Hi, I'd like to add a motorised ball screw axis to our catalogue, for university labs and small automation shops that build their own test and assembly rigs. We'd sell about 400 a year. Parts and labour should stay under €1,100, motor included. It has to carry a 30 kg fixture at 1 m/s, push steadily with 600 N, and give 417 mm between its end stops, because our rig drawings already show that stroke. Positions should repeat within 0.02 mm.

It bolts to the upright face of our frame bar, with level travel, so the fixture hangs out sideways. The bar is 86 mm wide, with M6 threads in two rows 46 mm apart at 100 mm pitch. The space above and behind the bar is free. Keep the whole axis within 700 mm long and 240 mm high, measured from the bar's lower edge. Nothing except the fixture may stand more than 70 mm out from the bar's face. One person has to lift it into place, so 11 kg at most. Our fixture plates are 100 mm square, with four M6 screws on a 46 mm square, and the load's centre is up to 50 mm out from the surface they bolt to.

Please use the 200 V, 750 W servo we already buy: 2.39 N m rated, 7.16 N m peak, 3,000 rpm, and it keeps its position through a power cut. It has an 80 mm flange, a 70 mm pilot 3 mm high, four holes on a 90 mm circle and a 19 x 35 mm shaft, and is 118 mm long behind the flange face. The amplifier sits in the customer's cabinet. Rigs are indoors, with dust from light drilling, and people must be able to grease the axis without taking it apart. Customers make their own guard for the drive, so give them somewhere to fix it.

---

**What the fixture and the motor ask**

1. *Lead.* 1 m/s at 3,000 rpm needs 20 mm per motor turn. With a 20 mm lead at 1:1 and 85% efficiency, rated thrust is 2.39 × 2π / 0.02 × 0.85 = 638 N, and peak thrust is 1,912 N.

2. *Moments.* The load's centre lies 50 mm out from a carriage face that is itself 16 mm from the screw. Peak thrust tips the carriage with at most 1,912 × 0.066 = 126 N m. The hanging weight rolls it with 300 × 0.077 = 23 N m about the ball tracks.

**A 118 mm motor inside 700 mm**

3. *Fold the drive.* Stroke 417, carriage over its wipers 103 and two buffers standing 10 proud make a 540 mm rail. An in-line motor gives 540 + 14 (end plate) + 22 (bearing housing) + 35 (shaft) + 118 = 729 mm before any coupling, which is too long. So the motor lies above the rail and points back along it. A belt joins the two shafts, and the axis is 636 mm long over its guard posts.

4. *Straddle the bar's plane.* An 80 mm flange set level with the bar's face would stand 80 mm out, over the 70 allowed. The motor's axis is therefore only 22 mm out from that face. The drive plate, the farthest part, stands 63 mm out. The motor's lead outlets reach 29 mm behind the face, into the free space. The drive plate widens above the bar, so a bar may rise only about 10 mm past the rail.

5. *Belt.* Two 40-tooth pulleys of 3 mm pitch have a pitch radius of 19.1 mm, so peak torque pulls 7.16 / 0.0191 = 375 N. The 20 mm belt may pull 400 N; 30 teeth would ask 500 N. A 116-tooth belt sets the shafts 114 mm apart. That leaves 30 mm between rail and motor and keeps the height at 209 mm.

**One steel channel as frame and guide**

6. *Rail.* Two bought size 15 guides have blocks 34 mm wide. On an 86 mm bar they leave 18 mm between them, too little for a 28 mm ball nut. Instead, a C45 steel channel, 86 x 26 mm, has a ball track in each wall, and the carriage runs between the walls. The balls are 6.35 mm, in gothic arches of 3.3 mm radius, so the two rows together bear load in every direction across the travel. I estimate 600 N m at rest, over four times the 126 N m; this is still to be tested. Ten M6 screws go through the channel's floor into the bar.

7. *Carriage.* Its body is 60 x 36 x 75 mm in 16MnCr5, case hardened for the tracks. Moulded end caps turn the balls back through bores in the body.

**Keeping the screw, nut and bearings in line**

8. *Screw.* It is 16 mm in diameter with a 13.7 mm root, over 550 mm, fixed at one end and supported at the other. Its first whirling speed is 15.4 / (2π × 0.55²) × 5,100 × 0.0137 / 4 = 141 Hz, about 8,500 rpm against 3,000.

9. *Nut.* Grinding the ball thread into the carriage would save a piece, but 400 a year don't pay for an internal thread grinder. I buy a ground screw with its matched nut, seat the nut in a ground bore, clamp it against a shoulder and key it with a dog point screw.

10. *Drive-end bearings.* The belt pulls 380 N, 41 mm in front of the pair's middle. Two 40-degree angular contact bearings back to back have load centres about 28.5 mm apart, so they carry 380 × (41 + 14.25) / 28.5 = 737 N and 357 N. A smaller contact angle would bring the centres closer and raise both loads. The far bearing slides in its seat as the screw warms.

11. *Dowels.* Two dowels in each rail end put both bearing seats on the nut's axis, so nobody centres them by hand.

**Setting the belt**

12. At peak torque the two spans differ by 375 N, so each is set to 190 N and neither goes slack. Only 190 − 187.5 = 2.5 N is then left in the slack span, so I must still work out how closely the tension can be set. One M4 screw draws up a sliding plate behind the belt, and the four motor screws then clamp it. With the motor's weight and friction the screw pulls about 490 N. The plate's web beside the tab is the tight spot: I estimate 320 MPa against the steel's 355, to be tested. With so little in hand, the stress needs a proper calculation first, and the plate's 58 mm hole must shrink if the web is too weak.

**Dust, grease and the end of travel**

13. Rubber wipers close both ends of the carriage, and a lip runs along each side. The flat in the wiper's bore reaches 0.5 mm into a screw groove about 1.2 mm deep, so some fine dust can pass. A nipple on the far cap feeds that cap's two ball turns and the screw, and is reached in the open channel.

14. Urethane rings are the end stops. Each takes about 8 J in 5 mm, by estimate. At 1 m/s, 31 kg alone holds 15.5 J, so they don't stop a full-speed crash. The amplifier's limits, 3 mm before each buffer, must do that, which leaves 411 mm in normal use. A power cut takes those limits away, and the amplifier then only shorts the motor's phases, which may not stop the load in time. A sure stop without power is therefore missed. The rotor, pulleys and screw hold about 9 J more, by estimate, so each end stop must take about 24 J, three times what a ring takes. Rings standing 30 mm proud instead of 10 would make the axis 676 mm long and add 0.4 kg, which could use up the 11 kg, and their 3.5 mm walls could fold onto the turning screw. Before release, I must work out a stop that takes the 24 J with the stroke, 700 mm and 11 kg kept, and a way for its force past the moulded end caps. It must then be tested with 30 kg at 1 m/s and the power off. The model still has the present urethane rings, not these stronger end stops.

**Making 400 a year**

- Rail: milled from flat bar, tracks induction hardened, then ground.
- Carriage: milled, case hardened, then ground; its tracks are ground on an arbor in the nut's seat.
- Housing, end plate, adapter and drive plate: 6061-T6, milled from plate. Casting tools wouldn't pay. In steel these four, about 270 cm³, would add 1.4 kg and break the 11 kg limit.
- End caps and turn inserts: moulded in acetal. At 800 and 1,600 a year, with curved ball paths, milling costs more.
- Clamp, bracket, sliding plate, seal strips and wiper plates: laser-cut sheet, bent where needed.
- Bearing cover, spacer and thread bushes: turned. Wipers: die cut. Retainers: bent wire.
- Bought: motor, screw with nut, bearings, belt, balls, and pulleys with keyless taper bushes, which need no keyway in either shaft.

**Putting it together**

1. Slide the nut, on its screw, into the carriage; key and clamp it.
2. Fit the first cap, fill the return bores, fit the second cap. Load each side's balls and hook on its wire.
3. Add side seals, wipers and nipple, and slide the carriage into the rail.
4. Dowel on the housing; fit bearings, cover, spacer and lock nut. Then fit the end plate, far bearing and circlip.
5. Bolt on adapter and drive plate, then motor, sliding plate and bracket.
6. Fit the screw pulley, the belt and the motor pulley; set the tension and clamp the motor.
7. Add the guard posts. The two motor leads leave at the back; no cable goes to the carriage.

For service, the motor comes out backwards with its pulley on, since the pulley has no flanges and passes through the drive plate.

**Against the brief**

- Stroke 417 mm: met, buffer to buffer.
- 1 m/s: met, 3,000 rpm × 20 mm.
- End stops at 1 m/s with the power off: missed; each takes about 8 J of the 24 J.
- 600 N steady: to be tested. 638 N at 85% efficiency leaves 38 N for the drag of the seals. If they take more, gearing can't help at 1 m/s, and the buyer must be asked for a stronger motor.
- 30 kg, 50 mm out: to be tested. The guide's estimated capacity is over four times the moment.
- Repeatability 0.02 mm: missed if the screw warms by 4 °C, otherwise to be tested. The only encoder is on the motor, so belt stretch under load isn't corrected. Nor is heat: 4 °C of screw warming shifts the far end of the stroke by 480 × 0.0000115 × 4 = 0.022 mm, over the limit. A heat correction or a scale on the rail must be designed, and the nut's play specified in its order.
- Position kept through a power cut: met; the motor's absolute encoder counts turns without a battery.
- Height 240, 70 mm out: met, at 209 and 63 mm. Length 700: 636 mm with the present buffers, to be checked again with the stronger end stops.
- 11 kg: to be weighed with the stronger end stops; 10 to 10.6 kg by estimate without them.
- Bar, fixture and motor interfaces: met. The end supports stand 12 mm above the carriage face and the drive plate 17 mm. A 100 mm fixture plate clears them; one over 113 mm long needs a riser, counting the 5 mm that a buffer gives. So does a fixture that reaches more than 70 mm above the screw's axis, or it hits the motor near the drive end.
- Dust: to be tested. If too much passes, it needs a rail cover; the end supports have M3 threads for one, but it isn't in the model yet. Greasing in place: met.
- Guard: met; three M3 posts 40 mm long clear the drive, which reaches 36 mm.
- €1,100: not costed. The bought screw and nut, uncast plates and moulded caps serve it. Parts, labour and the moulds' share must be priced at 400 a year before release.
- There is no brake, so this axis isn't for upright travel.

design.py (build123d, millimetres) builds the pieces and their assembly, and ends with product, the parts list, where each made piece names the folder of its shop programs. Its other words: bodies: what moves as one, the first standing still; joins: how the copies of a body hold; joints: a tree, each at 0 in the pose drawn; flexible: thin and springy; stops: copies that meet at the end of a range; couples: gears, screws, belts and cables; cables: drawn only; order: each copy with the way it comes from, and how far; show: about six seconds of the product at work; stands: false if it is held, hung or bolted down; mounted: what a wall, door or bench holds; yearly: how many are made in a year; spec: the ratings, loads, sizes and flows of such a product; drives: what moves each axis; tools: tool points with their payload; unit: two parts of one bought reducer or screw. Part 1 of 2:

FILE: design.py
"""U-rail ball screw axis, size 86, screw 16 x 20, with a folded belt drive and a 750 W servo."""
import math

from build123d import *


# Pieces along the rail have their origin on the screw's axis: X across the rail, Y toward the carriage face, Z along it.
# Pieces of the belt drive have X across the drive plate, Y up and Z toward the belt.

# Threads and holes
PITCH = {3: 0.5, 4: 0.7, 5: 0.8, 6: 1.0}
CLEARANCE = {3: 3.4, 4: 4.5, 5: 5.5, 6: 6.6}
COUNTERBORE = {4: (7.5, 4.5), 5: (9.5, 5.5), 6: (11, 6.5)}  # diameter, depth
COUNTERSINK = {3: 6.8, 4: 9.1}
DRILL_POINT = 140
REAM_STOCK, REAM_SHORT = 0.2, 0.5
LEAD_IN = 0.5

# Layout
SCREW_X, SCREW_Z = 8, 43
PLATE_T, ADAPTER_T, HOUSING_T = 10, 10, 22
HOUSING_AT = PLATE_T + ADAPTER_T
RAIL_AT = HOUSING_AT + HOUSING_T
CARRIAGE_AT = 138

# Rail
RAIL_W, RAIL_L = 86, 540
BASE_Y, FLOOR_Y, WALL_Y = -30, -21, -4
CHANNEL_W, CHANNEL_R = 62, 1
RAIL_EDGE_R, RAIL_CHAMFER = 3, 0.5
SIDE_LINES_Y, SIDE_LINE_W, SIDE_LINE_DEPTH = (-16.5, -8), 0.8, 0.3
MOUNT_X, MOUNT_PITCH, MOUNT_COUNT = 23, 100, 5  # M6 holes in the floor
END_SCREWS = {5: (37, -18), 4: (12, -25)}  # thread: X and Y in each end of the rail
END_THREAD = 13
DOWEL_D, DOWEL_L, DOWEL_X, DOWEL_Y = 4, 12, 30, -25
DOWEL_TIGHT, DOWEL_SLIP = 3.98, 4.02  # reamed; the dowels put both screw bearings on the nut's axis
RAIL_END = RAIL_AT + RAIL_L

# Ball guide
GUIDE_BALL, RACE_X, RACE_Y = 6.35, 30.5, -11
GUIDE_ARCH_R = 3.3  # gothic arches bear about 50 kN and 600 N m at rest; the balls' size class is chosen for a light preload
CROWN, CROWN_L = 0.3, 3  # the carriage's raceways open out at their ends, so that the balls come under load gradually
RELIEF_W, RAIL_RELIEF_X, CARRIAGE_RELIEF_X = 2, 36, 26.3
TURN_R, RETURN_D = 5, 6.8
TURN_X, RETURN_X = RACE_X - TURN_R, RACE_X - 2 * TURN_R
ROW_BALLS, BALL_PITCH = 13, 6.4
INSERT_R, INSERT_L = 3.7, 8.7  # snug in its seat
WIRE_D, WIRE_X, WIRE_LEG, WIRE_HOOK, WIRE_R, WIRE_SEAT = 0.8, 35.2, 7.8, 2, 1.3, 1.4

# Carriage
CARRIAGE_W, CARRIAGE_L, TOP_Y, UNDER_Y = 60, 75, 16, -20
BAND_W, BAND_DEPTH = 20, 0.5
NOTCH_W, NOTCH_DEPTH, NOTCH_R = 16, 2, 1.5
TOP_CHAMFER = 0.8
TABLE_PITCH, TABLE_THREAD, FLAG_THREAD = 46, 12, 6
CAP_SCREW_X, CAP_THREAD = 24, 7.5
PEG_D, PEG_L, PEG_X, PEG_Y = 3, 2.5, 24, 10

# Ball screw, bought ground and matched with its nut
SCREW_D, LEAD = 16, 20
NUT_BALL, BALL_CIRCLE_R, ARCH_R = 2.778, 8.25, 1.5
NUT_D, NUT_L, NUT_PLAY, NUT_BORE = 28, 56, 0.02, 17
KEYWAY_W, KEYWAY_L, KEYWAY_DEPTH = 4, 20, 2.5
DOG_SCREW_L, DOG_L = 8, 3  # its point stands in the keyway
SHOULDER_BORE, SEAT_LEAD_IN, SEAT_LEAD_L = 20, 0.3, 1
SEAT_RELIEF_D, SEAT_RELIEF_W = 28.4, 2  # for the grinding wheel
CLAMP_T, CLAMP_TOP, CLAMP_WIDTHS, CLAMP_R, CLAMP_BORE = 5, 13, (43, 24), 4, 18
CLAMP_SINK, CLAMP_GAP, CLAMP_PLAY = 0.2, 0.3, 0.3  # the gap keeps the clamp on the nut
CLAMP_SCREWS, CLAMP_THREAD = ((15.5, 8.5), (8.5, -15.5)), 6
NUT_FROM = CLAMP_SINK + CLAMP_T - CARRIAGE_L / 2
NUT_Z, NUT_END = NUT_FROM + NUT_L / 2, NUT_FROM + NUT_L
# One circuit of 1.75 turns; end deflectors take the balls off along the helix's tangent
BALL_WAY_D, BALL_WAY_R, BALL_WAY_BEND = 3, 11.8, 4
PICK_UP_ANGLE = math.degrees(math.acos(BALL_CIRCLE_R / BALL_WAY_R))
DEFLECTOR_L, DEFLECTOR_ANGLE, FINGER_D = 13, 60, 2.5
HELIX_BALLS, RETURNING_BALLS = 35, 17

# End caps and seals
CAP_W, CAP_TOP, CAP_T, CAP_R = 59, 14.5, 12, 1  # the two wipers lie five leads apart
CAP_WALL, CAP_FLOOR, CAP_INSIDE_R, CAP_BORE, DRAFT = 1.6, 2, 0.5, 20, 0.7
LIP_R, LIP_FROM = 2.9, 4.3
SCOOP_W, SCOOP_X, SCOOP_FROM = 1.5, 34.6, 1.2  # it runs in the rail's relief, with its tip outside the balls' path
SLEEVE_D, SLEEVE_HOLE = 5, 4.92  # steel sleeves take the screws' force through the cap
NIPPLE_X, NIPPLE_Y, NIPPLE_THREAD = 15.5, 9, 13
GREASE_W, GREASE_DEPTH, GREASE_FORK = 1.6, 0.8, (10, -11.5)
WIPER_T, WIPER_PLATE_T, WIPER_PLATE_BORE = 1, 1.2, 17.5
WIPER_GRIP, WIPER_FLAT = 0.05, 7.5  # it bears lightly on rail and screw, and a flat in its bore reaches into the groove
WIPER_PLAY = 0.2  # in the rail's reliefs and round the strips' tabs
STRIP_T, STRIP_Y, STRIP_TAB, STRIP_HOLE = 0.8, (-3.5, 8.5), 9.8, 3.8
SEAL_TIP = WALL_Y - 0.3  # drawn into the rail by as much as it is pressed
SEAL_SECTION = [(0, 2.5), (1.5, 2.5), (1.5, 1), (5.2, 0.2), (5.2, -1), (4.4, SEAL_TIP), (3.4, SEAL_TIP), (3.7, -1.2), (0, -1.2)]
SEAL_L = 96
CAP_FACE = CARRIAGE_L / 2 + CAP_T
WIPER_PLATE_AT = CAP_FACE + STRIP_T  # it seats on the strips' tabs, which squeezes the wiper by a fifth
CARRIAGE_END = WIPER_PLATE_AT + WIPER_PLATE_T

# Screw supports
SUPPORT_TOP, SUPPORT_R = 28, 2
SUPPORT_FOOT = BASE_Y + 0.3  # only the rail touches the bed
HOUSING_FLANGE_T, HOUSING_BOSS_D, HOUSING_STEP_R = 12, 38, 6  # the boss round the bearings
FLANGE_SQUARE, FLANGE_THREAD = 42, 14
COVER_HOLE_X, COVER_HOLE_Z, COVER_THREAD = 39, 6.5, 6  # M3 for an optional rail cover
FIXED_BEARING, FAR_BEARING = (12, 32, 10), (8, 22, 7)  # 7201 B, whose steep angle bears the overhung belt, and 608: bore, outside, width
FIXED_RINGS, FAR_RINGS = (20.2, 25), (12.5, 13.5)  # outside of the inner ring, inside of the outer
BEARING_PROUD, SHOULDER_D, SHAFT_WAY = 3, 26, 18  # the pair stands out of the housing, into its cover
SHOULDER_AT = HOUSING_AT - BEARING_PROUD + 2 * FIXED_BEARING[2]
COVER_D, COVER_T, COVER_GAP, COVER_BORE, COVER_PCD = 49, 5, 0.8, 18, 39  # the gap keeps the cover on the outer rings of the narrowest matched pair
COVER_SCREW_THREAD = 8
COVER_RECESS = BEARING_PROUD - COVER_GAP
SPACER_D, SPACER_L = 17, 5
LOCK_NUT_D, LOCK_NUT_AF, LOCK_NUT_L = 21, 19, 8
LOCK_NUT_AT = HOUSING_AT - BEARING_PROUD - SPACER_L - LOCK_NUT_L
# Urethane buffers of 95 Shore A: peak thrust squeezes one by 3 mm, and in 5 mm it takes 8 J, the rated load at 0.55 m/s
BUFFER_OD, BUFFER_ID, BUFFER_L, BUFFER_SEAT, BUFFER_GRIP = 25, 18, 12.5, 2.5, 0.4
BUFFER_SEAT_D = BUFFER_OD - BUFFER_GRIP
END_PLATE_T, END_WEB, NIPPLE_WAY = 14, 4, 8  # the far side and the hole that clears the nipple
FAR_BEARING_AT = RAIL_END + END_WEB + 0.5
ADAPTER_TOP, ADAPTER_CHAMFER = 32.5, 1
ADAPTER_BORE, ADAPTER_SEAT, SPIGOT_D, SPIGOT_L, PILOT_PLAY = 26, 6.4, 38, 2, 0.1
ADAPTER_PIN_L, ADAPTER_PIN_DEPTH = 20, 6  # two pins through the adapter clock it and the drive plate
DRIVE_END_D, DRIVE_END_AT = 10, -22
LOCK_THREAD_AT, LOCK_THREAD_L, GROOVE_FROM = 3, 11, 43
CIRCLIP_T, CIRCLIP_GROOVE_D, CIRCLIP_GROOVE_W = 0.8, 7.6, 0.9  # DIN 471
SCREW_END = RAIL_END + END_PLATE_T - 0.3
TRAVEL = (RAIL_AT + BUFFER_L - BUFFER_SEAT + CARRIAGE_END - CARRIAGE_AT, RAIL_END - BUFFER_L + BUFFER_SEAT - CARRIAGE_END - CARRIAGE_AT)

# Belt and pulleys, 3GT round-tooth; the belt may pull 400 N, and peak torque asks 375
BELT_PITCH, BELT_TEETH, BELT_W, BELT_AT = 3, 116, 20, -14
BELT_BACK, BELT_LAND, TOOTH_R, TOOTH_ROOT_R = 0.9, 0.38, 0.9, 0.25
TEETH = 40
PITCH_R = TEETH * BELT_PITCH / (2 * math.pi)
CENTRES = (BELT_TEETH - TEETH) * BELT_PITCH / 2
MOTOR_Z = SCREW_Z + math.sqrt(CENTRES**2 - SCREW_X**2)
BELT_ANGLE = 90 + math.degrees(math.asin(SCREW_X / CENTRES))
PULLEY_BACK = -2.5
MOTOR_PULLEY_L, SCREW_PULLEY_L, SCREW_PULLEY_WEB, RECESS_D = 22.5, 23, 14, 27.6
RIM_D, RIM_BORE, RIM_T, RIM_FLAT_D, RIM_FLARE = 44, 31, 1, 39, 10
STAKE_L, STAKE_D = 0.5, 32
TAPER, SLIT_W = 0.1, 1.5  # the taper on the diameter
BUSH_EDGE = 0.3
# Keyless bushes: bore, cone's large end, flange diameter and thickness, gap to the pulley, length in the pulley, screw circle
MOTOR_BUSH = dict(bore=19, cone=23.4, flange=35.5, t=5.5, gap=2.5, grip=17, pcd=28.5)
SCREW_BUSH = dict(bore=DRIVE_END_D, cone=14, flange=27, t=3.5, gap=1.5, grip=12, pcd=21)
MOTOR_BUSH_ANGLE, SCREW_BUSH_ANGLE = (BELT_ANGLE - teeth * 360 / TEETH for teeth in (6.5, 2.5))  # in mesh with the belt
JACK_ANGLE, BUSH_THREAD = 45, 10

# Drive plate and tensioner
PLATE_W, PLATE_H, PLATE_STEP, PLATE_R, PLATE_INSIDE_R = 82, 200, 102, 2, 6
PLATE_LEFT = SCREW_X + SUPPORT_FOOT  # below its step the plate clears the bed
SHAFT_HOLE = 44
ADJUST = 5  # the motor's travel in its slots
STANDOFFS = [(SCREW_X - 21, 6), (SCREW_X + 21, 6), (SCREW_X, 113)]
STANDOFF_L, STANDOFF_AF, STANDOFF_STUD = 40, 5.5, 6
SLIDER_W, SLIDER_T, SLIDER_R, SLIDER_GAP = 77, 2.5, 3, 41
THREAD_BUSH_D, THREAD_BUSH_HEAD, THREAD_BUSH_L, THREAD_BUSH_GRIP, MOTOR_SLOT_W = 7, 9, 6.5, 0.06, 7.6
SLIDER_HOLE = 58
TAB_W, TAB_TOP, TAB_L, TAB_BEND_R, TAB_RELIEF = 20, SLIDER_W / 2, 16, 2, 2.5
TENSION_Y = -8  # the screw draws the belt to 380 N, 190 a span, so that neither span slackens at peak torque; the motor screws then hold it
BRACKET_W, BRACKET_T, BRACKET_NOSE, BRACKET_R = 25, 4, 20, 10
BRACKET_SCREW_X, BRACKET_SCREW_Y, BRACKET_THREAD = 7, 4, 7.2
WASHER_T = 0.8

# Servo motor: the usual 80 frame, 70 pilot, 90 bolt circle, 19 x 35 shaft
MOTOR_FLANGE, MOTOR_FLANGE_T, MOTOR_PCD, PILOT_D, PILOT_L = 80, 7.5, 90, 70, 3
MOTOR_SQUARE = MOTOR_PCD / math.sqrt(2)
PILOT_SLOT_W, PILOT_SLOT_DEPTH = PILOT_D + 0.2, PILOT_L + 0.2
MOTOR_SHAFT_L, MOTOR_BODY, MOTOR_FRAME_L, SHIELD_T, MOTOR_L, SCALLOP = 35, 76, 81, 4, 118, 25
STATOR_D, STATOR_BORE, STATOR_FROM, STATOR_L, STATOR_SLOTS, COIL_END = 70, 41, 26, 38, 12, 6
MOTOR_BEARINGS = ((20, 42, 12), (12, 28, 8))  # 6004 and 6001
FRONT_BEARING_AT, REAR_BEARING_AT, OIL_SEAL_D = 4, 74, 37
TIE_X, TIE_Y = 22.3, 33
ENCODER_DISC_AT, ENCODER_BOARD_AT = 94, 99
POWER_OUTLET_AT, ENCODER_OUTLET_AT, OUTLET_H, LEAD_D = 64, 100, 13, 6.5
PLUG_D, PLUG_L = 16, 34

UP = (Align.CENTER, Align.CENTER, Align.MIN)
DOWN = (Align.CENTER, Align.CENTER, Align.MAX)
SIDES = (1, -1)


# Features

def turned(profile):
    """A solid of revolution about Z from (radius, z) corners."""
    with BuildPart() as solid:
        with BuildSketch(Plane.XZ):
            Polygon(*profile, align=None)
        revolve(axis=Axis.Z)
    return solid.part


def point_length(d):
    return d / 2 / math.tan(math.radians(DRILL_POINT / 2))


def drilled(d, depth):
    """A blind hole down from z = 0."""
    return turned([(0, 0), (d / 2, 0), (d / 2, -depth), (0, -depth - point_length(d))])


def drill_depth(m, thread):
    return thread + 2 * PITCH[m]


def tapped(m, thread):
    """A blind thread down from z = 0, with the tap drill's hole beneath it."""
    core, depth = m - PITCH[m], drill_depth(m, thread)
    return turned([(0, 0), (m / 2, 0), (m / 2, -thread), (core / 2, -thread), (core / 2, -depth), (0, -depth - point_length(core))])


def reamed(d, depth):
    """A blind reamed hole down from z = 0, with the drill's hole beneath it."""
    core, floor = round(d) - REAM_STOCK, depth + REAM_SHORT
    return turned([(0, 0), (d / 2, 0), (d / 2, -depth), (core / 2, -depth), (core / 2, -floor), (0, -floor - point_length(core))])


def ring(bore, outside, width, edge=0.3):
    r0, r1 = bore / 2, outside / 2
    return turned([(r0, edge), (r0 + edge, 0), (r1 - edge, 0), (r1, edge), (r1, width - edge), (r1 - edge, width), (r0 + edge, width), (r0, width - edge)])


def both_sides(x, y):
    return [(side * x, y) for side in SIDES]


def facing_y(y, way=1):
    """A plane at this Y that looks along it; a point (x, z) of the piece is (x, -way * z) on it."""
    return Plane(origin=(0, y, 0), x_dir=(1, 0, 0), z_dir=(0, way, 0))


def facing_down(z):
    """A plane at this Z that looks along -Z; Y stays and X turns round."""
    return Plane(origin=(0, 0, z), x_dir=(-1, 0, 0), z_dir=(0, 0, -1))


def arch_shift(ball, r):
    """How far an arch's centre lies from the ball's, each way."""
    return (r - ball / 2) / math.sqrt(2)


def gothic(ball, r):
    """Section of a ball track: four arcs of radius r that touch the ball at 45 degrees."""
    shift = arch_shift(ball, r)
    apex = math.sqrt(r**2 - shift**2) - shift
    corners = [(apex, 0), (0, apex), (-apex, 0), (0, -apex)]
    with BuildSketch() as section:
        with BuildLine():
            for k in range(4):
                RadiusArc(corners[k - 1], corners[k], -r)
        make_face()
    return section.sketch


def raceway_mouth(flare, length):
    """A cone down from z = 0 that stands this far outside the balls there, and runs out inside the arch."""
    r = GUIDE_BALL / 2
    return turned([(0, 0), (r + flare, 0), (r - flare / 2, -1.5 * length), (0, -1.5 * length)])


def ball_track():
    """One right-hand turn of the ball groove, from +X at z = 0."""
    path = Edge.make_helix(LEAD, LEAD, BALL_CIRCLE_R)
    section = Plane(origin=path @ 0, x_dir=(1, 0, 0), z_dir=path % 0) * gothic(NUT_BALL, ARCH_R)
    return Solid.sweep(section.face(), path, is_frenet=True)


# Rail and screw supports

MOUNT_HOLES = [(side * MOUNT_X, RAIL_L / 2 + (k - (MOUNT_COUNT - 1) / 2) * MOUNT_PITCH) for side in SIDES for k in range(MOUNT_COUNT)]


def make_rail():
    with BuildPart() as rail:
        with BuildSketch() as section:
            with Locations((0, BASE_Y)):
                Rectangle(RAIL_W, WALL_Y - BASE_Y, align=(Align.CENTER, Align.MIN))
            fillet(section.vertices().group_by(Axis.Y)[-1], RAIL_EDGE_R)
            chamfer(section.vertices().group_by(Axis.Y)[0], RAIL_CHAMFER)
            with Locations((0, FLOOR_Y)):
                RectangleRounded(CHANNEL_W, RAIL_W, CHANNEL_R, align=(Align.CENTER, Align.MIN), mode=Mode.SUBTRACT)
            chamfer(section.vertices().group_by(Axis.Y)[-1].sort_by(Axis.X)[1:3], RAIL_CHAMFER)
            with Locations(both_sides(RACE_X, RACE_Y)):
                add(gothic(GUIDE_BALL, GUIDE_ARCH_R), mode=Mode.SUBTRACT)
            with Locations((0, RACE_Y)):  # relief for the wheel, the caps' scoops and the retainer wire
                Rectangle(2 * RAIL_RELIEF_X, RELIEF_W, mode=Mode.SUBTRACT)
            with Locations([spot for y in SIDE_LINES_Y for spot in both_sides(RAIL_W / 2, y)]):
                Rectangle(2 * SIDE_LINE_DEPTH, SIDE_LINE_W, mode=Mode.SUBTRACT)
        extrude(amount=RAIL_L)
        with Locations(facing_y(FLOOR_Y)), Locations([(x, -z) for x, z in MOUNT_HOLES]):
            CounterBoreHole(CLEARANCE[6] / 2, COUNTERBORE[6][0] / 2, COUNTERBORE[6][1], FLOOR_Y - BASE_Y)
        with Locations(facing_down(0), Plane.XY.offset(RAIL_L)):
            for m, (x, y) in END_SCREWS.items():
                with Locations(both_sides(x, y)):
                    add(tapped(m, END_THREAD), mode=Mode.SUBTRACT)
            with Locations(both_sides(DOWEL_X, DOWEL_Y)):
                add(drilled(DOWEL_TIGHT, DOWEL_L / 2 + 1), mode=Mode.SUBTRACT)
            with Locations(both_sides(RACE_X, RACE_Y)):  # lead-in for the carriage's balls
                add(raceway_mouth(LEAD_IN, LEAD_IN), mode=Mode.SUBTRACT)
    return rail.part


def support_outline(top):
    with BuildSketch() as outline:
        with Locations((0, (top + SUPPORT_FOOT) / 2)):
            RectangleRounded(RAIL_W, top - SUPPORT_FOOT, SUPPORT_R)
    return outline.sketch


def rail_fixings(outer, thickness):
    """Screw and dowel holes that match the rail's end, and two threads for a rail cover."""
    with Locations(outer):
        for m, (x, y) in END_SCREWS.items():
            with Locations(both_sides(x, y)):
                CounterBoreHole(CLEARANCE[m] / 2, COUNTERBORE[m][0] / 2, COUNTERBORE[m][1], thickness)
        with Locations(both_sides(DOWEL_X, DOWEL_Y)):
            Hole(DOWEL_SLIP / 2, thickness)
    with Locations(facing_y(SUPPORT_TOP)), Locations(both_sides(COVER_HOLE_X, -COVER_HOLE_Z)):
        add(tapped(3, COVER_THREAD), mode=Mode.SUBTRACT)


def housing_step():
    """The part of the housing that continues the rail's section, with a boss round the bearings."""
    with BuildSketch() as step:
        add(support_outline(WALL_Y))
        Circle(HOUSING_BOSS_D / 2)
        fillet([v for v in step.vertices() if abs(v.X) < HOUSING_BOSS_D / 2 and abs(v.Y - WALL_Y) < 0.01], HOUSING_STEP_R)
    return step.sketch


def make_housing():
    seat, depth = FIXED_BEARING[1] / 2, SHOULDER_AT - HOUSING_AT
    buffer_floor = HOUSING_T - BUFFER_SEAT
    with BuildPart() as housing:
        extrude(support_outline(SUPPORT_TOP), amount=HOUSING_FLANGE_T)
        extrude(housing_step(), amount=HOUSING_T)
        add(turned([(0, 0), (seat + LEAD_IN, 0), (seat, LEAD_IN), (seat, depth), (SHOULDER_D / 2, depth), (SHOULDER_D / 2, depth + 0.5),
                    (SHAFT_WAY / 2, depth + 0.5), (SHAFT_WAY / 2, buffer_floor), (BUFFER_SEAT_D / 2, buffer_floor),
                    (BUFFER_SEAT_D / 2, HOUSING_T - LEAD_IN), (BUFFER_SEAT_D / 2 + LEAD_IN, HOUSING_T), (0, HOUSING_T)]), mode=Mode.SUBTRACT)
        rail_fixings(facing_down(0), HOUSING_T)
        with Locations(facing_down(0)):
            with GridLocations(FLANGE_SQUARE, FLANGE_SQUARE, 2, 2):
                add(tapped(5, FLANGE_THREAD), mode=Mode.SUBTRACT)
            with PolarLocations(COVER_PCD / 2, 4):
                add(tapped(3, COVER_SCREW_THREAD), mode=Mode.SUBTRACT)
    return housing.part


def make_end_plate():
    seat = FAR_BEARING[1] / 2
    with BuildPart() as plate:
        extrude(support_outline(SUPPORT_TOP), amount=END_PLATE_T)
        chamfer(plate.edges().filter_by(Plane.XY), LEAD_IN)
        add(turned([(0, 0), (BUFFER_SEAT_D / 2 + LEAD_IN, 0), (BUFFER_SEAT_D / 2, LEAD_IN), (BUFFER_SEAT_D / 2, BUFFER_SEAT), (SHAFT_WAY / 2, BUFFER_SEAT),
                    (SHAFT_WAY / 2, END_WEB), (seat, END_WEB), (seat, END_PLATE_T - LEAD_IN), (seat + LEAD_IN, END_PLATE_T), (0, END_PLATE_T)]), mode=Mode.SUBTRACT)
        rail_fixings(Plane.XY.offset(END_PLATE_T), END_PLATE_T)
        with Locations((NIPPLE_X, NIPPLE_Y)):  # takes the nipple when the buffer gives
            Hole(NIPPLE_WAY / 2)
    return plate.part


def make_bearing_cover():
    seat = (FIXED_BEARING[1] + PILOT_PLAY) / 2
    with BuildPart() as cover:
        add(turned([(COVER_BORE / 2, COVER_T), (COVER_D / 2 - LEAD_IN, COVER_T), (COVER_D / 2, COVER_T - LEAD_IN), (COVER_D / 2, 0), (seat + LEAD_IN, 0),
                    (seat, LEAD_IN), (seat, COVER_RECESS), (SHOULDER_D / 2, COVER_RECESS), (SHOULDER_D / 2, COVER_RECESS + 0.5), (COVER_BORE / 2, COVER_RECESS + 0.5)]))
        with Locations((0, 0, COVER_T)), PolarLocations(COVER_PCD / 2, 4):
            CounterSinkHole(CLEARANCE[3] / 2, COUNTERSINK[3] / 2, counter_sink_angle=90)
    return cover.part


def make_spacer():
    with BuildPart() as spacer:
        add(ring(FIXED_BEARING[0] + PILOT_PLAY, SPACER_D, SPACER_L))
    return spacer.part


def make_buffer():
    with BuildPart() as buffer:
        Cylinder(BUFFER_OD / 2, BUFFER_L, align=UP)
        Hole(BUFFER_ID / 2)
    return buffer.part


def make_adapter():
    seat, spigot, floor = (COVER_D + PILOT_PLAY) / 2, (SPIGOT_D - PILOT_PLAY) / 2, ADAPTER_T - ADAPTER_SEAT
    with BuildPart() as adapter:
        extrude(support_outline(ADAPTER_TOP), amount=ADAPTER_T)
        chamfer(adapter.edges().group_by(Axis.Z)[0], ADAPTER_CHAMFER)
        add(turned([(0, 0), (spigot, 0), (spigot, LEAD_IN - SPIGOT_L), (spigot - LEAD_IN, -SPIGOT_L), (0, -SPIGOT_L)]))
        Hole(ADAPTER_BORE / 2)
        add(turned([(0, ADAPTER_T), (seat + LEAD_IN, ADAPTER_T), (seat, ADAPTER_T - LEAD_IN), (seat, floor), (0, floor)]), mode=Mode.SUBTRACT)
        with GridLocations(FLANGE_SQUARE, FLANGE_SQUARE, 2, 2):
            Hole(CLEARANCE[5] / 2)
        with Locations(both_sides(DOWEL_X, DOWEL_Y)):
            Hole(DOWEL_TIGHT / 2)
    return adapter.part


# Carriage

NUT_START = NUT_Z - LEAD / 4  # where the ball track passes +X
CLAMP_HOLES = [spot for x, y in CLAMP_SCREWS for spot in both_sides(x, y)]
RECESS_DEPTH = CLAMP_SINK + CLAMP_T + CLAMP_GAP
RECESS_AT = RECESS_DEPTH - CARRIAGE_L / 2
SEAT_PROFILE = [(NUT_D / 2 + SEAT_LEAD_IN, RECESS_AT), (NUT_D / 2, RECESS_AT + SEAT_LEAD_L), (NUT_D / 2, NUT_END - SEAT_RELIEF_W)]


def clamp_outline():
    top, foot = (width / 2 for width in CLAMP_WIDTHS)
    with BuildSketch() as outline:
        Polygon((-foot, UNDER_Y), (foot, UNDER_Y), (top, CLAMP_TOP), (-top, CLAMP_TOP), align=None)
        fillet(outline.vertices(), CLAMP_R)
    return outline.sketch


def clamp_recess():
    """Room for the nut's clamp, open to the underside."""
    top, foot = (width / 2 for width in CLAMP_WIDTHS)
    with BuildSketch() as recess:
        Polygon((-foot, UNDER_Y - CLAMP_R), (foot, UNDER_Y - CLAMP_R), (foot, UNDER_Y), (top, CLAMP_TOP), (-top, CLAMP_TOP), (-foot, UNDER_Y), align=None)
        fillet(recess.vertices().group_by(Axis.Y)[-1], CLAMP_R)
        offset(amount=CLAMP_PLAY, kind=Kind.INTERSECTION)
    return recess.sketch


def make_carriage():
    end = CARRIAGE_L / 2
    with BuildPart() as carriage:
        with BuildSketch():
            with Locations((0, UNDER_Y)):
                Rectangle(CARRIAGE_W, TOP_Y - UNDER_Y, align=(Align.CENTER, Align.MIN))
            with Locations((0, TOP_Y)):
                Rectangle(BAND_W, 2 * BAND_DEPTH, mode=Mode.SUBTRACT)
            with Locations(both_sides(RACE_X, RACE_Y)):
                add(gothic(GUIDE_BALL, GUIDE_ARCH_R), mode=Mode.SUBTRACT)
                Rectangle(2 * (RACE_X - CARRIAGE_RELIEF_X), RELIEF_W, mode=Mode.SUBTRACT)
            with Locations(both_sides(RETURN_X, RACE_Y)):
                Circle(RETURN_D / 2, mode=Mode.SUBTRACT)
            Circle(SHOULDER_BORE / 2, mode=Mode.SUBTRACT)
        extrude(amount=end, both=True)
        # Table: four pads, with a notch between each pair
        with BuildSketch(Plane.YZ):
            for side in SIDES:
                Polygon((TOP_Y, side * end), (TOP_Y - TOP_CHAMFER, side * end), (TOP_Y, side * (end - TOP_CHAMFER)), align=None)
        extrude(amount=CARRIAGE_W / 2, both=True, mode=Mode.SUBTRACT)
        with BuildSketch(facing_y(TOP_Y)):
            with Locations(both_sides(CARRIAGE_W / 2, 0)):
                RectangleRounded(CARRIAGE_W - BAND_W, NOTCH_W, NOTCH_R)
        extrude(amount=-NOTCH_DEPTH, mode=Mode.SUBTRACT)
        with Locations(facing_y(TOP_Y)), GridLocations(TABLE_PITCH, TABLE_PITCH, 2, 2):
            add(tapped(6, TABLE_THREAD), mode=Mode.SUBTRACT)
        with Locations(facing_y(TOP_Y - NOTCH_DEPTH)), Locations(both_sides(TABLE_PITCH / 2, 0)):
            add(tapped(3, FLAG_THREAD), mode=Mode.SUBTRACT)
        # Seats of the end caps, and crowned ends of the raceways
        with Locations(facing_down(-end), Plane.XY.offset(end)):
            with Locations(both_sides(CAP_SCREW_X, 0)):
                add(tapped(3, CAP_THREAD), mode=Mode.SUBTRACT)
            with Locations(both_sides(PEG_X, PEG_Y)):
                add(drilled(PEG_D + 0.1, PEG_L + 0.5), mode=Mode.SUBTRACT)
            with Locations(both_sides(RACE_X, RACE_Y)):
                add(raceway_mouth(CROWN, CROWN_L), mode=Mode.SUBTRACT)
        # Seat of the nut, its clamp and its key screw
        add(turned([(0, -end), (NUT_D / 2 + SEAT_LEAD_IN, -end), *SEAT_PROFILE, (0, NUT_END - SEAT_RELIEF_W)]), mode=Mode.SUBTRACT)
        with Locations((0, 0, NUT_END)):
            Cylinder(SEAT_RELIEF_D / 2, SEAT_RELIEF_W, align=DOWN, mode=Mode.SUBTRACT)
        extrude(Pos(0, 0, -end) * clamp_recess(), amount=RECESS_DEPTH, mode=Mode.SUBTRACT)
        with Locations(facing_down(RECESS_AT)), Locations(CLAMP_HOLES):
            add(tapped(3, CLAMP_THREAD), mode=Mode.SUBTRACT)
        with Locations(facing_y(UNDER_Y, -1)), Locations((0, NUT_Z)):
            Hole(6 / 2, -UNDER_Y)
    return carriage.part


def make_nut_clamp():
    with BuildPart() as clamp:
        extrude(clamp_outline(), amount=CLAMP_T)
        Hole(CLAMP_BORE / 2)
        with Locations((0, 0, CLAMP_T)), Locations(CLAMP_HOLES):
            CounterSinkHole(CLEARANCE[3] / 2, COUNTERSINK[3] / 2, counter_sink_angle=90)
    return clamp.part


def half_round(sketch):
    """A sketch on XY, right of the Y axis, swung over the top."""
    return revolve(sketch, Axis.Y.reverse(), 180, mode=Mode.PRIVATE)


def turn_pocket():
    """Room for the balls' half turn and for the insert, about Y."""
    with BuildSketch() as section:
        Rectangle(TURN_R, RETURN_D, align=(Align.MIN, Align.CENTER))
        Rectangle(INSERT_R, INSERT_L, align=(Align.MIN, Align.CENTER))
        with Locations((TURN_R, 0)):
            Circle(RETURN_D / 2)
    return half_round(section.sketch)


def turn_dome():
    with BuildSketch() as section:
        r, half = TURN_R + RETURN_D / 2 + CAP_WALL, INSERT_L / 2 + 1.2
        Polygon((0, -half), (r - 3, 0.4 - half), (r, 3.4 - half), (r, half - 3.4), (r - 3, half - 0.4), (0, half), align=None)
    return half_round(section.sketch)


def grease_ways():
    """Grooves in the cap's inner face, from the nipple to the screw and, round the bore, to both turns."""
    port = (NIPPLE_X, NIPPLE_Y)
    with BuildPart() as ways:
        with BuildSketch():
            for a, b in ((port, (0, 0)), (port, GREASE_FORK), *((GREASE_FORK, turn) for turn in both_sides(RETURN_X + 1, GREASE_FORK[1]))):
                SlotCenterPoint(((a[0] + b[0]) / 2, (a[1] + b[1]) / 2), b, GREASE_W)
        extrude(amount=GREASE_DEPTH)
    return ways.part


def cap_outline(inset=0.0):
    with BuildSketch() as outline:
        with Locations((0, (CAP_TOP + UNDER_Y) / 2)):
            RectangleRounded(CAP_W - 2 * inset, CAP_TOP - UNDER_Y - 2 * inset, CAP_R)
    return outline.sketch


def drafted(sketch, z0, z1, lean=1):
    """A sketch on XY raised from z0 to z1; lean 1 narrows it upward, -1 downward."""
    start = z0 if lean > 0 else z1
    return extrude(Pos(0, 0, start) * sketch, amount=z1 - z0, dir=(0, 0, lean), taper=DRAFT, mode=Mode.PRIVATE)


def cap_coring():
    """The room that is cored out of the cap's outer side."""
    run = CAP_T * math.tan(math.radians(DRAFT))
    with BuildSketch() as bridge:
        Rectangle(12, CAP_TOP, align=(Align.CENTER, Align.MIN))
    with BuildSketch() as lugs:
        with Locations(both_sides(CAP_SCREW_X + 3, 0)):
            SlotCenterToCenter(6, SLEEVE_D + 2 * CAP_WALL)
    with BuildSketch() as boss:
        with Locations((NIPPLE_X, NIPPLE_Y)):
            Circle(3 + CAP_WALL)
    with BuildPart() as room:
        add(drafted(cap_outline(CAP_WALL), CAP_FLOOR, CAP_T, -1))
        Cone(CAP_BORE / 2 + CAP_WALL + run, CAP_BORE / 2 + CAP_WALL, CAP_T, align=UP, mode=Mode.SUBTRACT)
        for solid in (bridge, lugs, boss):
            add(drafted(solid.sketch, 0, CAP_T), mode=Mode.SUBTRACT)
        with Locations(both_sides(TURN_X, RACE_Y)):
            add(turn_dome(), mode=Mode.SUBTRACT)
        fillet([edge for edge in room.edges() if edge.bounding_box().max.Z < CAP_FLOOR + 0.01], CAP_INSIDE_R)
    return room.part


def cap_lips():
    with BuildSketch() as lips:
        with Locations(both_sides(RACE_X - 0.5, RACE_Y)):
            SlotCenterToCenter(1, 2 * LIP_R)
        Rectangle(CAP_W - 2, RAIL_W, mode=Mode.SUBTRACT)
    return lips.sketch


def cap_scoops():
    with BuildSketch() as scoops:
        with Locations((0, RACE_Y)):
            RectangleRounded(2 * SCOOP_X, SCOOP_W, SCOOP_W / 5)
        Rectangle(2 * RACE_X, RAIL_W, mode=Mode.SUBTRACT)
    return scoops.sketch


def make_end_cap(drilled_out=True):
    """As moulded, its holes are cored small, for the drill."""
    run = CAP_T * math.tan(math.radians(DRAFT))
    with BuildPart() as cap:
        add(drafted(cap_outline(), 0, CAP_T))
        add(drafted(cap_lips(), LIP_FROM, CAP_T))  # they reach into the rail's raceways
        add(drafted(cap_scoops(), LIP_FROM, CAP_T - WIRE_SEAT))  # they pick the balls up along their path
        add(drafted(cap_scoops(), SCOOP_FROM, LIP_FROM, -1))
        add(cap_coring(), mode=Mode.SUBTRACT)
        Cone(CAP_BORE / 2 - run, CAP_BORE / 2, CAP_T, align=UP, mode=Mode.SUBTRACT)
        with Locations(both_sides(TURN_X, RACE_Y)):
            add(turn_pocket(), mode=Mode.SUBTRACT)
        add(grease_ways(), mode=Mode.SUBTRACT)
        with Locations(both_sides(PEG_X, PEG_Y)):
            add(turned([(0, 0), (PEG_D / 2, 0), (PEG_D / 2, LEAD_IN - PEG_L), (PEG_D / 2 - LEAD_IN, -PEG_L), (0, -PEG_L)]))
        for d, core, spots in ((SLEEVE_HOLE, SLEEVE_D - REAM_STOCK, both_sides(CAP_SCREW_X, 0)), (6, 6 - PITCH[6], [(NIPPLE_X, NIPPLE_Y)])):
            with Locations(spots):
                if drilled_out:
                    Hole(d / 2)
                else:
                    Cone(core / 2 - 0.1 - run, core / 2 - 0.1, CAP_T, align=UP, mode=Mode.SUBTRACT)
        with BuildSketch(Plane.XY.offset(CAP_T)):  # seats of the retainers' ends, which hook behind the wall
            with Locations(both_sides(WIRE_X - WIRE_LEG / 2, RACE_Y)):
                Rectangle(WIRE_LEG, WIRE_D + 0.2)
        extrude(amount=-WIRE_SEAT, mode=Mode.SUBTRACT)
        with Locations([(x, y, CAP_T) for x, y in both_sides(WIRE_X - WIRE_LEG, RACE_Y)]):
            Box(WIRE_D + 0.2, WIRE_D + 0.2, WIRE_HOOK + WIRE_D / 2 + 0.1, align=DOWN, mode=Mode.SUBTRACT)
    return cap.part


def make_turn_insert():
    with BuildPart() as insert:
        with BuildSketch():
            Rectangle(INSERT_R, INSERT_L, align=(Align.MIN, Align.CENTER))
            with Locations((TURN_R, 0)):
                Circle(RETURN_D / 2, mode=Mode.SUBTRACT)
        revolve(axis=Axis.Y.reverse(), revolution_arc=180)
    return insert.part


def make_retainer():
    z = CAP_FACE - WIRE_D / 2
    with BuildPart() as wire:
        with BuildLine(Plane.XZ) as path:
            FilletPolyline((-WIRE_LEG, WIRE_HOOK - z), (-WIRE_LEG, -z), (0, -z), (0, z), (-WIRE_LEG, z), (-WIRE_LEG, z - WIRE_HOOK), radius=WIRE_R)
        with BuildSketch(Plane(origin=(-WIRE_LEG, 0, WIRE_HOOK - z))):
            Circle(WIRE_D / 2)
        sweep(path=path.wire())
    return wire.part


def make_wiper():
    """Both lie the same way round, so there is a hole for the grease port on each side."""
    groove_angle = 360 * (CAP_FACE + WIPER_T / 2 - NUT_START) / LEAD
    with BuildPart() as wiper:
        with BuildSketch():
            add(cap_outline())
            with Locations((0, FLOOR_Y - WIPER_GRIP)):
                RectangleRounded(CHANNEL_W + 2 * WIPER_GRIP, WALL_Y - FLOOR_Y, CHANNEL_R, align=(Align.CENTER, Align.MIN))
            with Locations(both_sides(RACE_X, RACE_Y)):
                add(gothic(GUIDE_BALL + 2 * WIPER_GRIP, GUIDE_ARCH_R + WIPER_GRIP))
            with Locations((0, RACE_Y)):
                Rectangle(2 * (RAIL_RELIEF_X - WIPER_PLAY), RELIEF_W - 2 * WIPER_PLAY)
            with Locations(both_sides(CARRIAGE_W / 2 + STRIP_T, sum(STRIP_Y) / 2)):  # notches for the strips' tabs
                RectangleRounded(2 * (STRIP_TAB + WIPER_PLAY), STRIP_Y[1] - STRIP_Y[0] + 2 * WIPER_PLAY, 2 * WIPER_PLAY, mode=Mode.SUBTRACT)
            with Locations(both_sides(NIPPLE_X, NIPPLE_Y)):
                Circle(CLEARANCE[6] / 2, mode=Mode.SUBTRACT)
            Circle(SCREW_D / 2 - WIPER_GRIP, mode=Mode.SUBTRACT)
            with PolarLocations(WIPER_FLAT, 1, start_angle=groove_angle):
                Rectangle(2, SCREW_D / 2, align=(Align.MIN, Align.CENTER))
        extrude(amount=WIPER_T)
    return wiper.part


def make_wiper_plate():
    with BuildPart() as plate:
        with BuildSketch():
            add(cap_outline())
            Circle(WIPER_PLATE_BORE / 2, mode=Mode.SUBTRACT)
            with Locations(both_sides(CAP_SCREW_X, 0)):
                Circle(CLEARANCE[3] / 2, mode=Mode.SUBTRACT)
            with Locations((NIPPLE_X, NIPPLE_Y)):
                Circle(CLEARANCE[6] / 2, mode=Mode.SUBTRACT)
        extrude(amount=WIPER_PLATE_T)
    return plate.part


def make_seal_strip():
    outer = CARRIAGE_W / 2 + STRIP_T
    with BuildPart() as strip:
        with BuildSketch(facing_y(STRIP_Y[0])):
            RectangleRounded(2 * outer, 2 * WIPER_PLATE_AT, 2 * STRIP_T)
            RectangleRounded(CARRIAGE_W, 2 * CAP_FACE, STRIP_T, mode=Mode.SUBTRACT)
            with Locations((outer - STRIP_TAB, 0)):
                Rectangle(RAIL_W, RAIL_L, align=(Align.MAX, Align.CENTER), mode=Mode.SUBTRACT)
        extrude(amount=STRIP_Y[1] - STRIP_Y[0])
        with Locations((CAP_SCREW_X, 0)):
            Hole(STRIP_HOLE / 2)
    return strip.part


def make_seal_lip():
    with BuildPart() as lip:
        with BuildSketch():
            Polygon(*SEAL_SECTION, align=None)
        extrude(amount=SEAL_L / 2, both=True)
    return lip.part


# Belt drive

MOTOR_HOLES = [(sx * MOTOR_SQUARE / 2, sy * MOTOR_SQUARE / 2) for sx in SIDES for sy in SIDES]
PLATE_SCREWS = [(SCREW_X + sx * FLANGE_SQUARE / 2, SCREW_Z + sy * FLANGE_SQUARE / 2) for sx in SIDES for sy in SIDES]
PLATE_PINS = [(SCREW_X + y, SCREW_Z + x) for x, y in both_sides(DOWEL_X, DOWEL_Y)]
PLATE_CORNERS = [(PLATE_LEFT, 0), (PLATE_W / 2, 0), (PLATE_W / 2, PLATE_H), (-PLATE_W / 2, PLATE_H), (-PLATE_W / 2, PLATE_STEP), (PLATE_LEFT, PLATE_STEP)]


def plate_outline():
    with BuildSketch() as outline:
        Polygon(*PLATE_CORNERS, align=None)
        inside = outline.vertices().sort_by_distance((PLATE_LEFT, PLATE_STEP))[0]
        corners = [v for v in outline.vertices() if v != inside]
        fillet(corners, PLATE_R)
        fillet(outline.vertices().sort_by_distance((PLATE_LEFT, PLATE_STEP))[0], PLATE_INSIDE_R)
    return outline.sketch


def make_drive_plate():
    with BuildPart() as plate:
        extrude(plate_outline(), amount=-PLATE_T)
        chamfer(plate.edges().filter_by(Plane.XY), LEAD_IN)
        with BuildSketch(), Locations((0, MOTOR_Z)):
            SlotCenterToCenter(ADJUST, SHAFT_HOLE, rotation=90)
            with Locations(MOTOR_HOLES):
                SlotCenterToCenter(ADJUST, MOTOR_SLOT_W, rotation=90)
        extrude(amount=-PLATE_T, mode=Mode.SUBTRACT)
        with BuildSketch(Plane.XY.offset(-PLATE_T)), Locations((0, MOTOR_Z)):  # guides the motor's pilot
            SlotCenterToCenter(ADJUST, PILOT_SLOT_W, rotation=90)
        extrude(amount=PILOT_SLOT_DEPTH, mode=Mode.SUBTRACT)
        with Locations((SCREW_X, SCREW_Z)):
            add(turned([(0, 0), (SPIGOT_D / 2, 0), (SPIGOT_D / 2, LEAD_IN - PLATE_T), (SPIGOT_D / 2 + LEAD_IN, -PLATE_T), (0, -PLATE_T)]), mode=Mode.SUBTRACT)
        with Locations(PLATE_SCREWS):
            CounterBoreHole(CLEARANCE[5] / 2, COUNTERBORE[5][0] / 2, COUNTERBORE[5][1])
        with Locations([Pos(x, y, -PLATE_T) * Rot(180, 0, 0) for x, y in PLATE_PINS]):
            add(reamed(DOWEL_SLIP, ADAPTER_PIN_DEPTH), mode=Mode.SUBTRACT)
        with Locations(STANDOFFS):
            Hole(3 / 2)
        with Locations(facing_y(PLATE_H)), Locations(both_sides(BRACKET_SCREW_X, BRACKET_SCREW_Y)):
            add(tapped(4, BRACKET_THREAD), mode=Mode.SUBTRACT)
    return plate.part


TAB_FROM = TAB_TOP - SLIDER_T - TAB_BEND_R  # where the bend begins


def slider_outline():
    """The flat part of the sliding plate, up to its bend."""
    with BuildSketch() as outline:
        RectangleRounded(SLIDER_W, SLIDER_W, SLIDER_R)
        Circle(SLIDER_HOLE / 2, mode=Mode.SUBTRACT)
        Rectangle(SLIDER_GAP, SLIDER_W, align=(Align.CENTER, Align.MAX), mode=Mode.SUBTRACT)
        fillet([v for v in outline.vertices() if abs(abs(v.X) - SLIDER_GAP / 2) < 0.01], SLIDER_R)
        with Locations((0, TAB_FROM)):
            Rectangle(TAB_W + 2 * TAB_RELIEF, SLIDER_W, align=(Align.CENTER, Align.MIN), mode=Mode.SUBTRACT)
        with Locations(both_sides((TAB_W + TAB_RELIEF) / 2, TAB_FROM)):
            Circle(TAB_RELIEF / 2, mode=Mode.SUBTRACT)
    return outline.sketch


def make_sliding_plate():
    bend = Axis((0, TAB_FROM, SLIDER_T + TAB_BEND_R), (1, 0, 0))
    with BuildPart() as plate:
        extrude(slider_outline(), amount=SLIDER_T)
        with BuildSketch(facing_y(TAB_FROM)):
            Rectangle(TAB_W, SLIDER_T, align=(Align.CENTER, Align.MAX))
        revolve(axis=bend, revolution_arc=90)
        with Locations((0, TAB_TOP, SLIDER_T + TAB_BEND_R)):
            Box(TAB_W, SLIDER_T, TAB_L - SLIDER_T - TAB_BEND_R, align=(Align.CENTER, Align.MAX, Align.MIN))
        with Locations((0, 0, SLIDER_T)), Locations(MOTOR_HOLES):
            CounterSinkHole(THREAD_BUSH_D / 2, THREAD_BUSH_HEAD / 2, counter_sink_angle=90)
        with Locations(facing_y(TAB_TOP)), Locations((0, TENSION_Y)):
            Hole(4 / 2, SLIDER_T)
    return plate.part


def make_thread_bush():
    """Its head is flush with z = 0."""
    r, head, tip = (THREAD_BUSH_D + THREAD_BUSH_GRIP) / 2, THREAD_BUSH_HEAD / 2, -THREAD_BUSH_L
    with BuildPart() as bush:
        add(turned([(0, 0), (head, 0), (r, r - head), (r, tip + BUSH_EDGE), (r - BUSH_EDGE, tip), (0, tip)]))
        Hole(5 / 2)
    return bush.part


def bracket_outline():
    with BuildSketch() as outline:
        with Locations((0, PLATE_T - LEAD_IN)):
            Rectangle(BRACKET_W, PLATE_T - LEAD_IN + BRACKET_NOSE, align=(Align.CENTER, Align.MAX))
        fillet(outline.vertices().group_by(Axis.Y)[0], BRACKET_R)
    return outline.sketch


def make_tension_bracket():
    with BuildPart() as bracket:
        extrude(bracket_outline(), amount=BRACKET_T)
        with Locations((0, TENSION_Y)):
            Hole(CLEARANCE[4] / 2)
        with Locations((0, 0, BRACKET_T)), Locations(both_sides(BRACKET_SCREW_X, BRACKET_SCREW_Y)):
            CounterSinkHole(CLEARANCE[4] / 2, COUNTERSINK[4] / 2, counter_sink_angle=90)
    return bracket.part


# Bought pieces

def toothed(point, count):
    """What lies inside a ring of round belt teeth; point(s, h) lies s along the pitch line and h outside it."""
    depth, blend = TOOTH_R + TOOTH_ROOT_R, TOOTH_ROOT_R * (1 - math.sqrt(0.5))
    root = [(depth, 0), (TOOTH_R + blend, blend), (TOOTH_R, TOOTH_ROOT_R)]
    tooth = [(depth - BELT_PITCH, 0), *((-u, v) for u, v in root), (0, depth), *root[::-1]]
    edges = []
    for k in range(count):
        points = [point(k * BELT_PITCH + u, -BELT_LAND - v) for u, v in tooth]
        edges += [Edge.make_line(*points[:2]), *(Edge.make_three_point_arc(*points[n:n + 3]) for n in (1, 3, 5))]
    face = Face(Wire(edges))
    return face if face.normal_at().Z > 0 else -face


def pulley_point(s, h):
    return (PITCH_R + h) * math.cos(s / PITCH_R), (PITCH_R + h) * math.sin(s / PITCH_R)


def cone_radius(bush, depth):
    """Radius of a bush's cone, this far inside its pulley."""
    return (bush["cone"] - TAPER * (bush["gap"] + depth)) / 2


def taper_bore(bush, face):
    return turned([(0, 0), (cone_radius(bush, face), 0), (cone_radius(bush, LEAD_IN), face - LEAD_IN), (cone_radius(bush, 0) + LEAD_IN, face), (0, face)])


def make_motor_pulley():
    with BuildPart() as pulley:
        extrude(toothed(pulley_point, TEETH), amount=MOTOR_PULLEY_L)
        add(taper_bore(MOTOR_BUSH, MOTOR_PULLEY_L), mode=Mode.SUBTRACT)
        with Locations((0, 0, MOTOR_PULLEY_L)), PolarLocations(MOTOR_BUSH["pcd"] / 2, 4):
            add(tapped(3, BUSH_THREAD), mode=Mode.SUBTRACT)
    return pulley.part

def make_screw_pulley():
    """Its two collars are upset over the flanges."""
    with BuildPart() as pulley:
        extrude(Pos(0, 0, RIM_T) * toothed(pulley_point, TEETH), amount=SCREW_PULLEY_L - 2 * RIM_T)
        Cylinder(RIM_BORE / 2, SCREW_PULLEY_L, align=UP)
        with Locations(facing_down(0), Plane.XY.offset(SCREW_PULLEY_L)):
            add(turned([(RECESS_D / 2, 0), (STAKE_D / 2, 0), (STAKE_D / 2, STAKE_L), (RECESS_D / 2, STAKE_L)]))
        with Locations((0, 0, SCREW_PULLEY_WEB)):
            Cylinder(RECESS_D / 2, SCREW_PULLEY_L, align=UP, mode=Mode.SUBTRACT)
        add(taper_bore(SCREW_BUSH, SCREW_PULLEY_WEB), mode=Mode.SUBTRACT)
        with PolarLocations(SCREW_BUSH["pcd"] / 2, 4):
            Hole(3 / 2)
    return pulley.part


def make_pulley_flange():
    """Flat inside and dished away from the belt."""
    bore, flat, rim = RIM_BORE / 2, RIM_FLAT_D / 2, RIM_D / 2
    rise = (rim - flat) * math.tan(math.radians(RIM_FLARE))
    with BuildPart() as flange:
        add(turned([(bore, 0), (flat, 0), (rim, rise), (rim, rise + RIM_T), (flat, RIM_T), (bore, RIM_T)]))
    return flange.part


def make_taper_bush(bush):
    """The pulley's face is z = 0."""
    r, gap, top, tip = bush["bore"] / 2, bush["gap"], bush["gap"] + bush["t"], -bush["grip"]
    rim, edge = bush["flange"] / 2, BUSH_EDGE
    with BuildPart() as part:
        add(turned([(r, tip + edge), (r + edge, tip), (cone_radius(bush, -tip), tip), (bush["cone"] / 2, gap), (rim - edge, gap), (rim, gap + edge),
                    (rim, top - edge), (rim - edge, top), (r + edge, top), (r, top - edge)]))
        with PolarLocations(bush["pcd"] / 2, 4):
            Hole(CLEARANCE[3] / 2)
        with PolarLocations(bush["pcd"] / 2, 2, start_angle=JACK_ANGLE):  # M3 jacking threads
            Hole(3 / 2)
        for plane in (Plane.XZ, Plane.YZ):  # four slits let the cone close on the shaft
            with BuildSketch(plane), Locations((0, tip)):
                SlotOverall(2 * bush["grip"], SLIT_W, rotation=90)
            extrude(amount=rim, both=True, mode=Mode.SUBTRACT)
    return part.part


def belt_point(s, h):
    """The point s along the pitch line from the first tooth and h outside it; the pulleys stand at x = 0 and CENTRES."""
    wrap, r = math.pi * PITCH_R, PITCH_R + h
    lap, s = divmod(s + BELT_PITCH / 2, CENTRES + wrap)
    turn = max(s - CENTRES, 0) / PITCH_R
    x, y = min(s, CENTRES) + r * math.sin(turn), r * math.cos(turn)
    return (CENTRES - x, -y) if lap else (x, y)


def make_belt():
    with BuildPart() as belt:
        with BuildSketch():
            with Locations((CENTRES / 2, 0)):
                SlotCenterToCenter(CENTRES, 2 * (PITCH_R + BELT_BACK))
            add(toothed(belt_point, BELT_TEETH), mode=Mode.SUBTRACT)
        extrude(amount=BELT_W / 2, both=True)
    return belt.part


def make_ball_screw():
    """Bought ground, with finished ends: it is longer than the lathe's bed. Z is the product's y."""
    drive, journal, body, far = DRIVE_END_D / 2, FIXED_BEARING[0] / 2, SCREW_D / 2, FAR_BEARING[0] / 2
    groove = FAR_BEARING_AT + FAR_BEARING[2]
    with BuildPart() as screw:
        add(turned([(0, DRIVE_END_AT + 3), (1, DRIVE_END_AT + 2), (1.5, DRIVE_END_AT), (drive - LEAD_IN, DRIVE_END_AT), (drive, DRIVE_END_AT + LEAD_IN),
                    (drive, LOCK_THREAD_AT), (journal - 0.7, LOCK_THREAD_AT), (journal, LOCK_THREAD_AT + 0.7), (journal, SHOULDER_AT), (body, SHOULDER_AT),
                    (body, FAR_BEARING_AT - 2), (FAR_RINGS[0] / 2 - 0.5, FAR_BEARING_AT - 2), (FAR_RINGS[0] / 2 - 0.5, FAR_BEARING_AT), (far, FAR_BEARING_AT), (far, groove),
                    (CIRCLIP_GROOVE_D / 2, groove), (CIRCLIP_GROOVE_D / 2, groove + CIRCLIP_GROOVE_W), (far, groove + CIRCLIP_GROOVE_W),
                    (far, SCREW_END - LEAD_IN), (far - LEAD_IN, SCREW_END), (0, SCREW_END)]))
        track = Rot(0, 0, 360 * (GROOVE_FROM - CARRIAGE_AT - NUT_START) / LEAD) * ball_track()  # in step with the nut
        add([Pos(0, 0, z) * track for z in range(GROOVE_FROM, round(FAR_BEARING_AT), LEAD)], mode=Mode.SUBTRACT)
    return screw.part


# The nut has its origin in its middle, where the ball track passes +Y.

def track_point(angle):
    a = math.radians(angle)
    return Vector(-BALL_CIRCLE_R * math.sin(a), BALL_CIRCLE_R * math.cos(a), LEAD * angle / 360)


def return_path():
    """Off the helix along its tangent, back through the nut's wall, and on again."""
    last, first = (track_point(way * (360 - PICK_UP_ANGLE)) for way in SIDES)
    z = last.Z + math.tan(math.radians(PICK_UP_ANGLE)) * LEAD / math.tau
    with BuildLine() as path:
        FilletPolyline(last, (0, BALL_WAY_R, z), (0, BALL_WAY_R, -z), first, radius=BALL_WAY_BEND)
    return path.wire()


def round_along(path, d):
    with BuildPart() as rod:
        with BuildSketch(Plane(origin=path @ 0, z_dir=path % 0)):
            Circle(d / 2)
        sweep(path=path)
    return rod.part


def deflector_block(bore, outside):
    with BuildPart() as block:
        with BuildSketch(Plane.XZ.rotated((0, 0, 90 - PICK_UP_ANGLE))), Locations((bore / 2, NUT_L / 2)):
            Rectangle((outside - bore) / 2, DEFLECTOR_L, align=(Align.MIN, Align.MAX))
        revolve(axis=Axis.Z, revolution_arc=DEFLECTOR_ANGLE)
    return block.part


def make_ball_nut():
    with BuildPart() as nut:
        with Locations((0, 0, -NUT_L / 2)):
            add(ring(NUT_BORE, NUT_D - NUT_PLAY, NUT_L, LEAD_IN))
        add([Pos(0, 0, NUT_START - NUT_Z + turn * LEAD) * ball_track() for turn in range(-2, 2)], mode=Mode.SUBTRACT)
        with Locations(Rot(0, 0, 0), Rot(0, 180, 0)):
            add(deflector_block(SCREW_D, NUT_D + 1), mode=Mode.SUBTRACT)
        with Locations((0, BALL_WAY_R)):
            Hole(BALL_WAY_D / 2)
        with BuildSketch(facing_y(-NUT_D / 2, -1)):
            SlotOverall(KEYWAY_L, KEYWAY_W, rotation=90)
        extrude(amount=-KEYWAY_DEPTH, mode=Mode.SUBTRACT)
    return nut.part


def make_nut_deflector():
    """Its finger lies in the screw's groove."""
    start, path = 360 - PICK_UP_ANGLE, return_path()
    finger = Edge.make_spline([track_point(start + DEFLECTOR_ANGLE * k / 8) for k in range(2, 8)])
    with BuildPart() as deflector:
        add(deflector_block(NUT_BORE, NUT_D - 0.2))
        add(round_along(finger, FINGER_D))
        add(round_along(path, BALL_WAY_D), mode=Mode.SUBTRACT)
        with Locations(Plane(origin=path @ 0, z_dir=path % 0)):  # its mouth
            Cylinder(BALL_WAY_D / 2, NUT_BALL, align=DOWN, mode=Mode.SUBTRACT)
    return deflector.part


def make_ball(d):
    with BuildPart() as ball:
        Sphere(d / 2)
    return ball.part


def make_inner_ring(size, rings):
    return ring(size[0], rings[0], size[2])


def make_outer_ring(size, rings):
    """In one with its balls and seals, which close the gap to the inner ring"""
    with BuildPart() as outer:
        add(ring(rings[1], size[1], size[2]))
        with Locations((0, 0, 0.6)):
            add(ring(rings[0] + 0.1, size[1] - 2, size[2] - 1.2, 0.1))
    return outer.part


def hex_socket(af, top, depth):
    with BuildSketch(Plane.XY.offset(top)) as socket:
        RegularPolygon(af / 2, 6, major_radius=False)
    return extrude(socket.sketch, amount=-depth, mode=Mode.PRIVATE)


def shank(m, length):
    tip = 0.12 * m
    return [(0, -length), (m / 2 - tip, -length), (m / 2, tip - length)]


def make_cap_screw(m, length):
    """ISO 4762."""
    head, key = {3: (5.5, 2.5), 4: (7, 3), 5: (8.5, 4)}[m]
    with BuildPart() as screw:
        add(turned([*shank(m, length), (m / 2, 0), (head / 2, 0), (head / 2, 0.9 * m), (0.45 * head, m), (0, m)]))
        add(hex_socket(key, m, 0.55 * m), mode=Mode.SUBTRACT)
    return screw.part


def make_countersunk_screw(m, length):
    """ISO 10642."""
    with BuildPart() as screw:
        add(turned([*shank(m, length), (m / 2, -0.62 * m), (1.12 * m, 0), (0, 0)]))
        add(hex_socket({3: 2, 4: 2.5}[m], 0, 0.44 * m), mode=Mode.SUBTRACT)
    return screw.part


def make_button_screw(length):
    """ISO 7380 M3."""
    with BuildPart() as screw:
        with BuildSketch(Plane.XZ):
            with BuildLine():
                Polyline((1.15, 1.65), (0, 1.65), *shank(3, length), (1.5, 0), (2.85, 0), (2.85, 0.25))
                RadiusArc((2.85, 0.25), (1.15, 1.65), -3.5)
            make_face()
        revolve(axis=Axis.Z)
        add(hex_socket(2, 1.65, 1.1), mode=Mode.SUBTRACT)
    return screw.part


def make_set_screw(m, length):
    """ISO 4026."""
    with BuildPart() as screw:
        add(turned([*shank(m, length), (m / 2, 0), (0, 0)]))
        add(hex_socket(m / 2, 0, 0.4 * length), mode=Mode.SUBTRACT)
    return screw.part


def make_dog_screw():
    """DIN 915 M6."""
    dog, neck = (KEYWAY_W - 0.1) / 2, DOG_L - DOG_SCREW_L
    with BuildPart() as screw:
        add(turned([(0, -DOG_SCREW_L), (dog, -DOG_SCREW_L), (dog, neck), (3, neck), (3, 0), (0, 0)]))
        add(hex_socket(3, 0, 2), mode=Mode.SUBTRACT)
    return screw.part


def make_cap_sleeve():
    with BuildPart() as sleeve:
        add(ring(CLEARANCE[3], SLEEVE_D, CAP_T, 0.2))
    return sleeve.part


def make_washer():
    """ISO 7089 M4."""
    with BuildPart() as washer:
        Cylinder(4.5, WASHER_T, align=UP)
        Hole(4.3 / 2)
    return washer.part


def make_dowel(length):
    with BuildPart() as dowel:
        Cylinder(DOWEL_D / 2, length, align=UP)
        chamfer(dowel.edges().filter_by(GeomType.CIRCLE), 0.4)
    return dowel.part


def make_lock_nut():
    with BuildPart() as nut:
        add(ring(FIXED_BEARING[0], LOCK_NUT_D, LOCK_NUT_L, LEAD_IN))
        Box(LOCK_NUT_D, LOCK_NUT_AF, 2 * LOCK_NUT_L, mode=Mode.INTERSECT)
        with Locations(Plane.YZ.offset(LOCK_NUT_D / 2)), Locations((0, LOCK_NUT_L / 2)):
            Hole(3 / 2, LOCK_NUT_D / 2)
    return nut.part
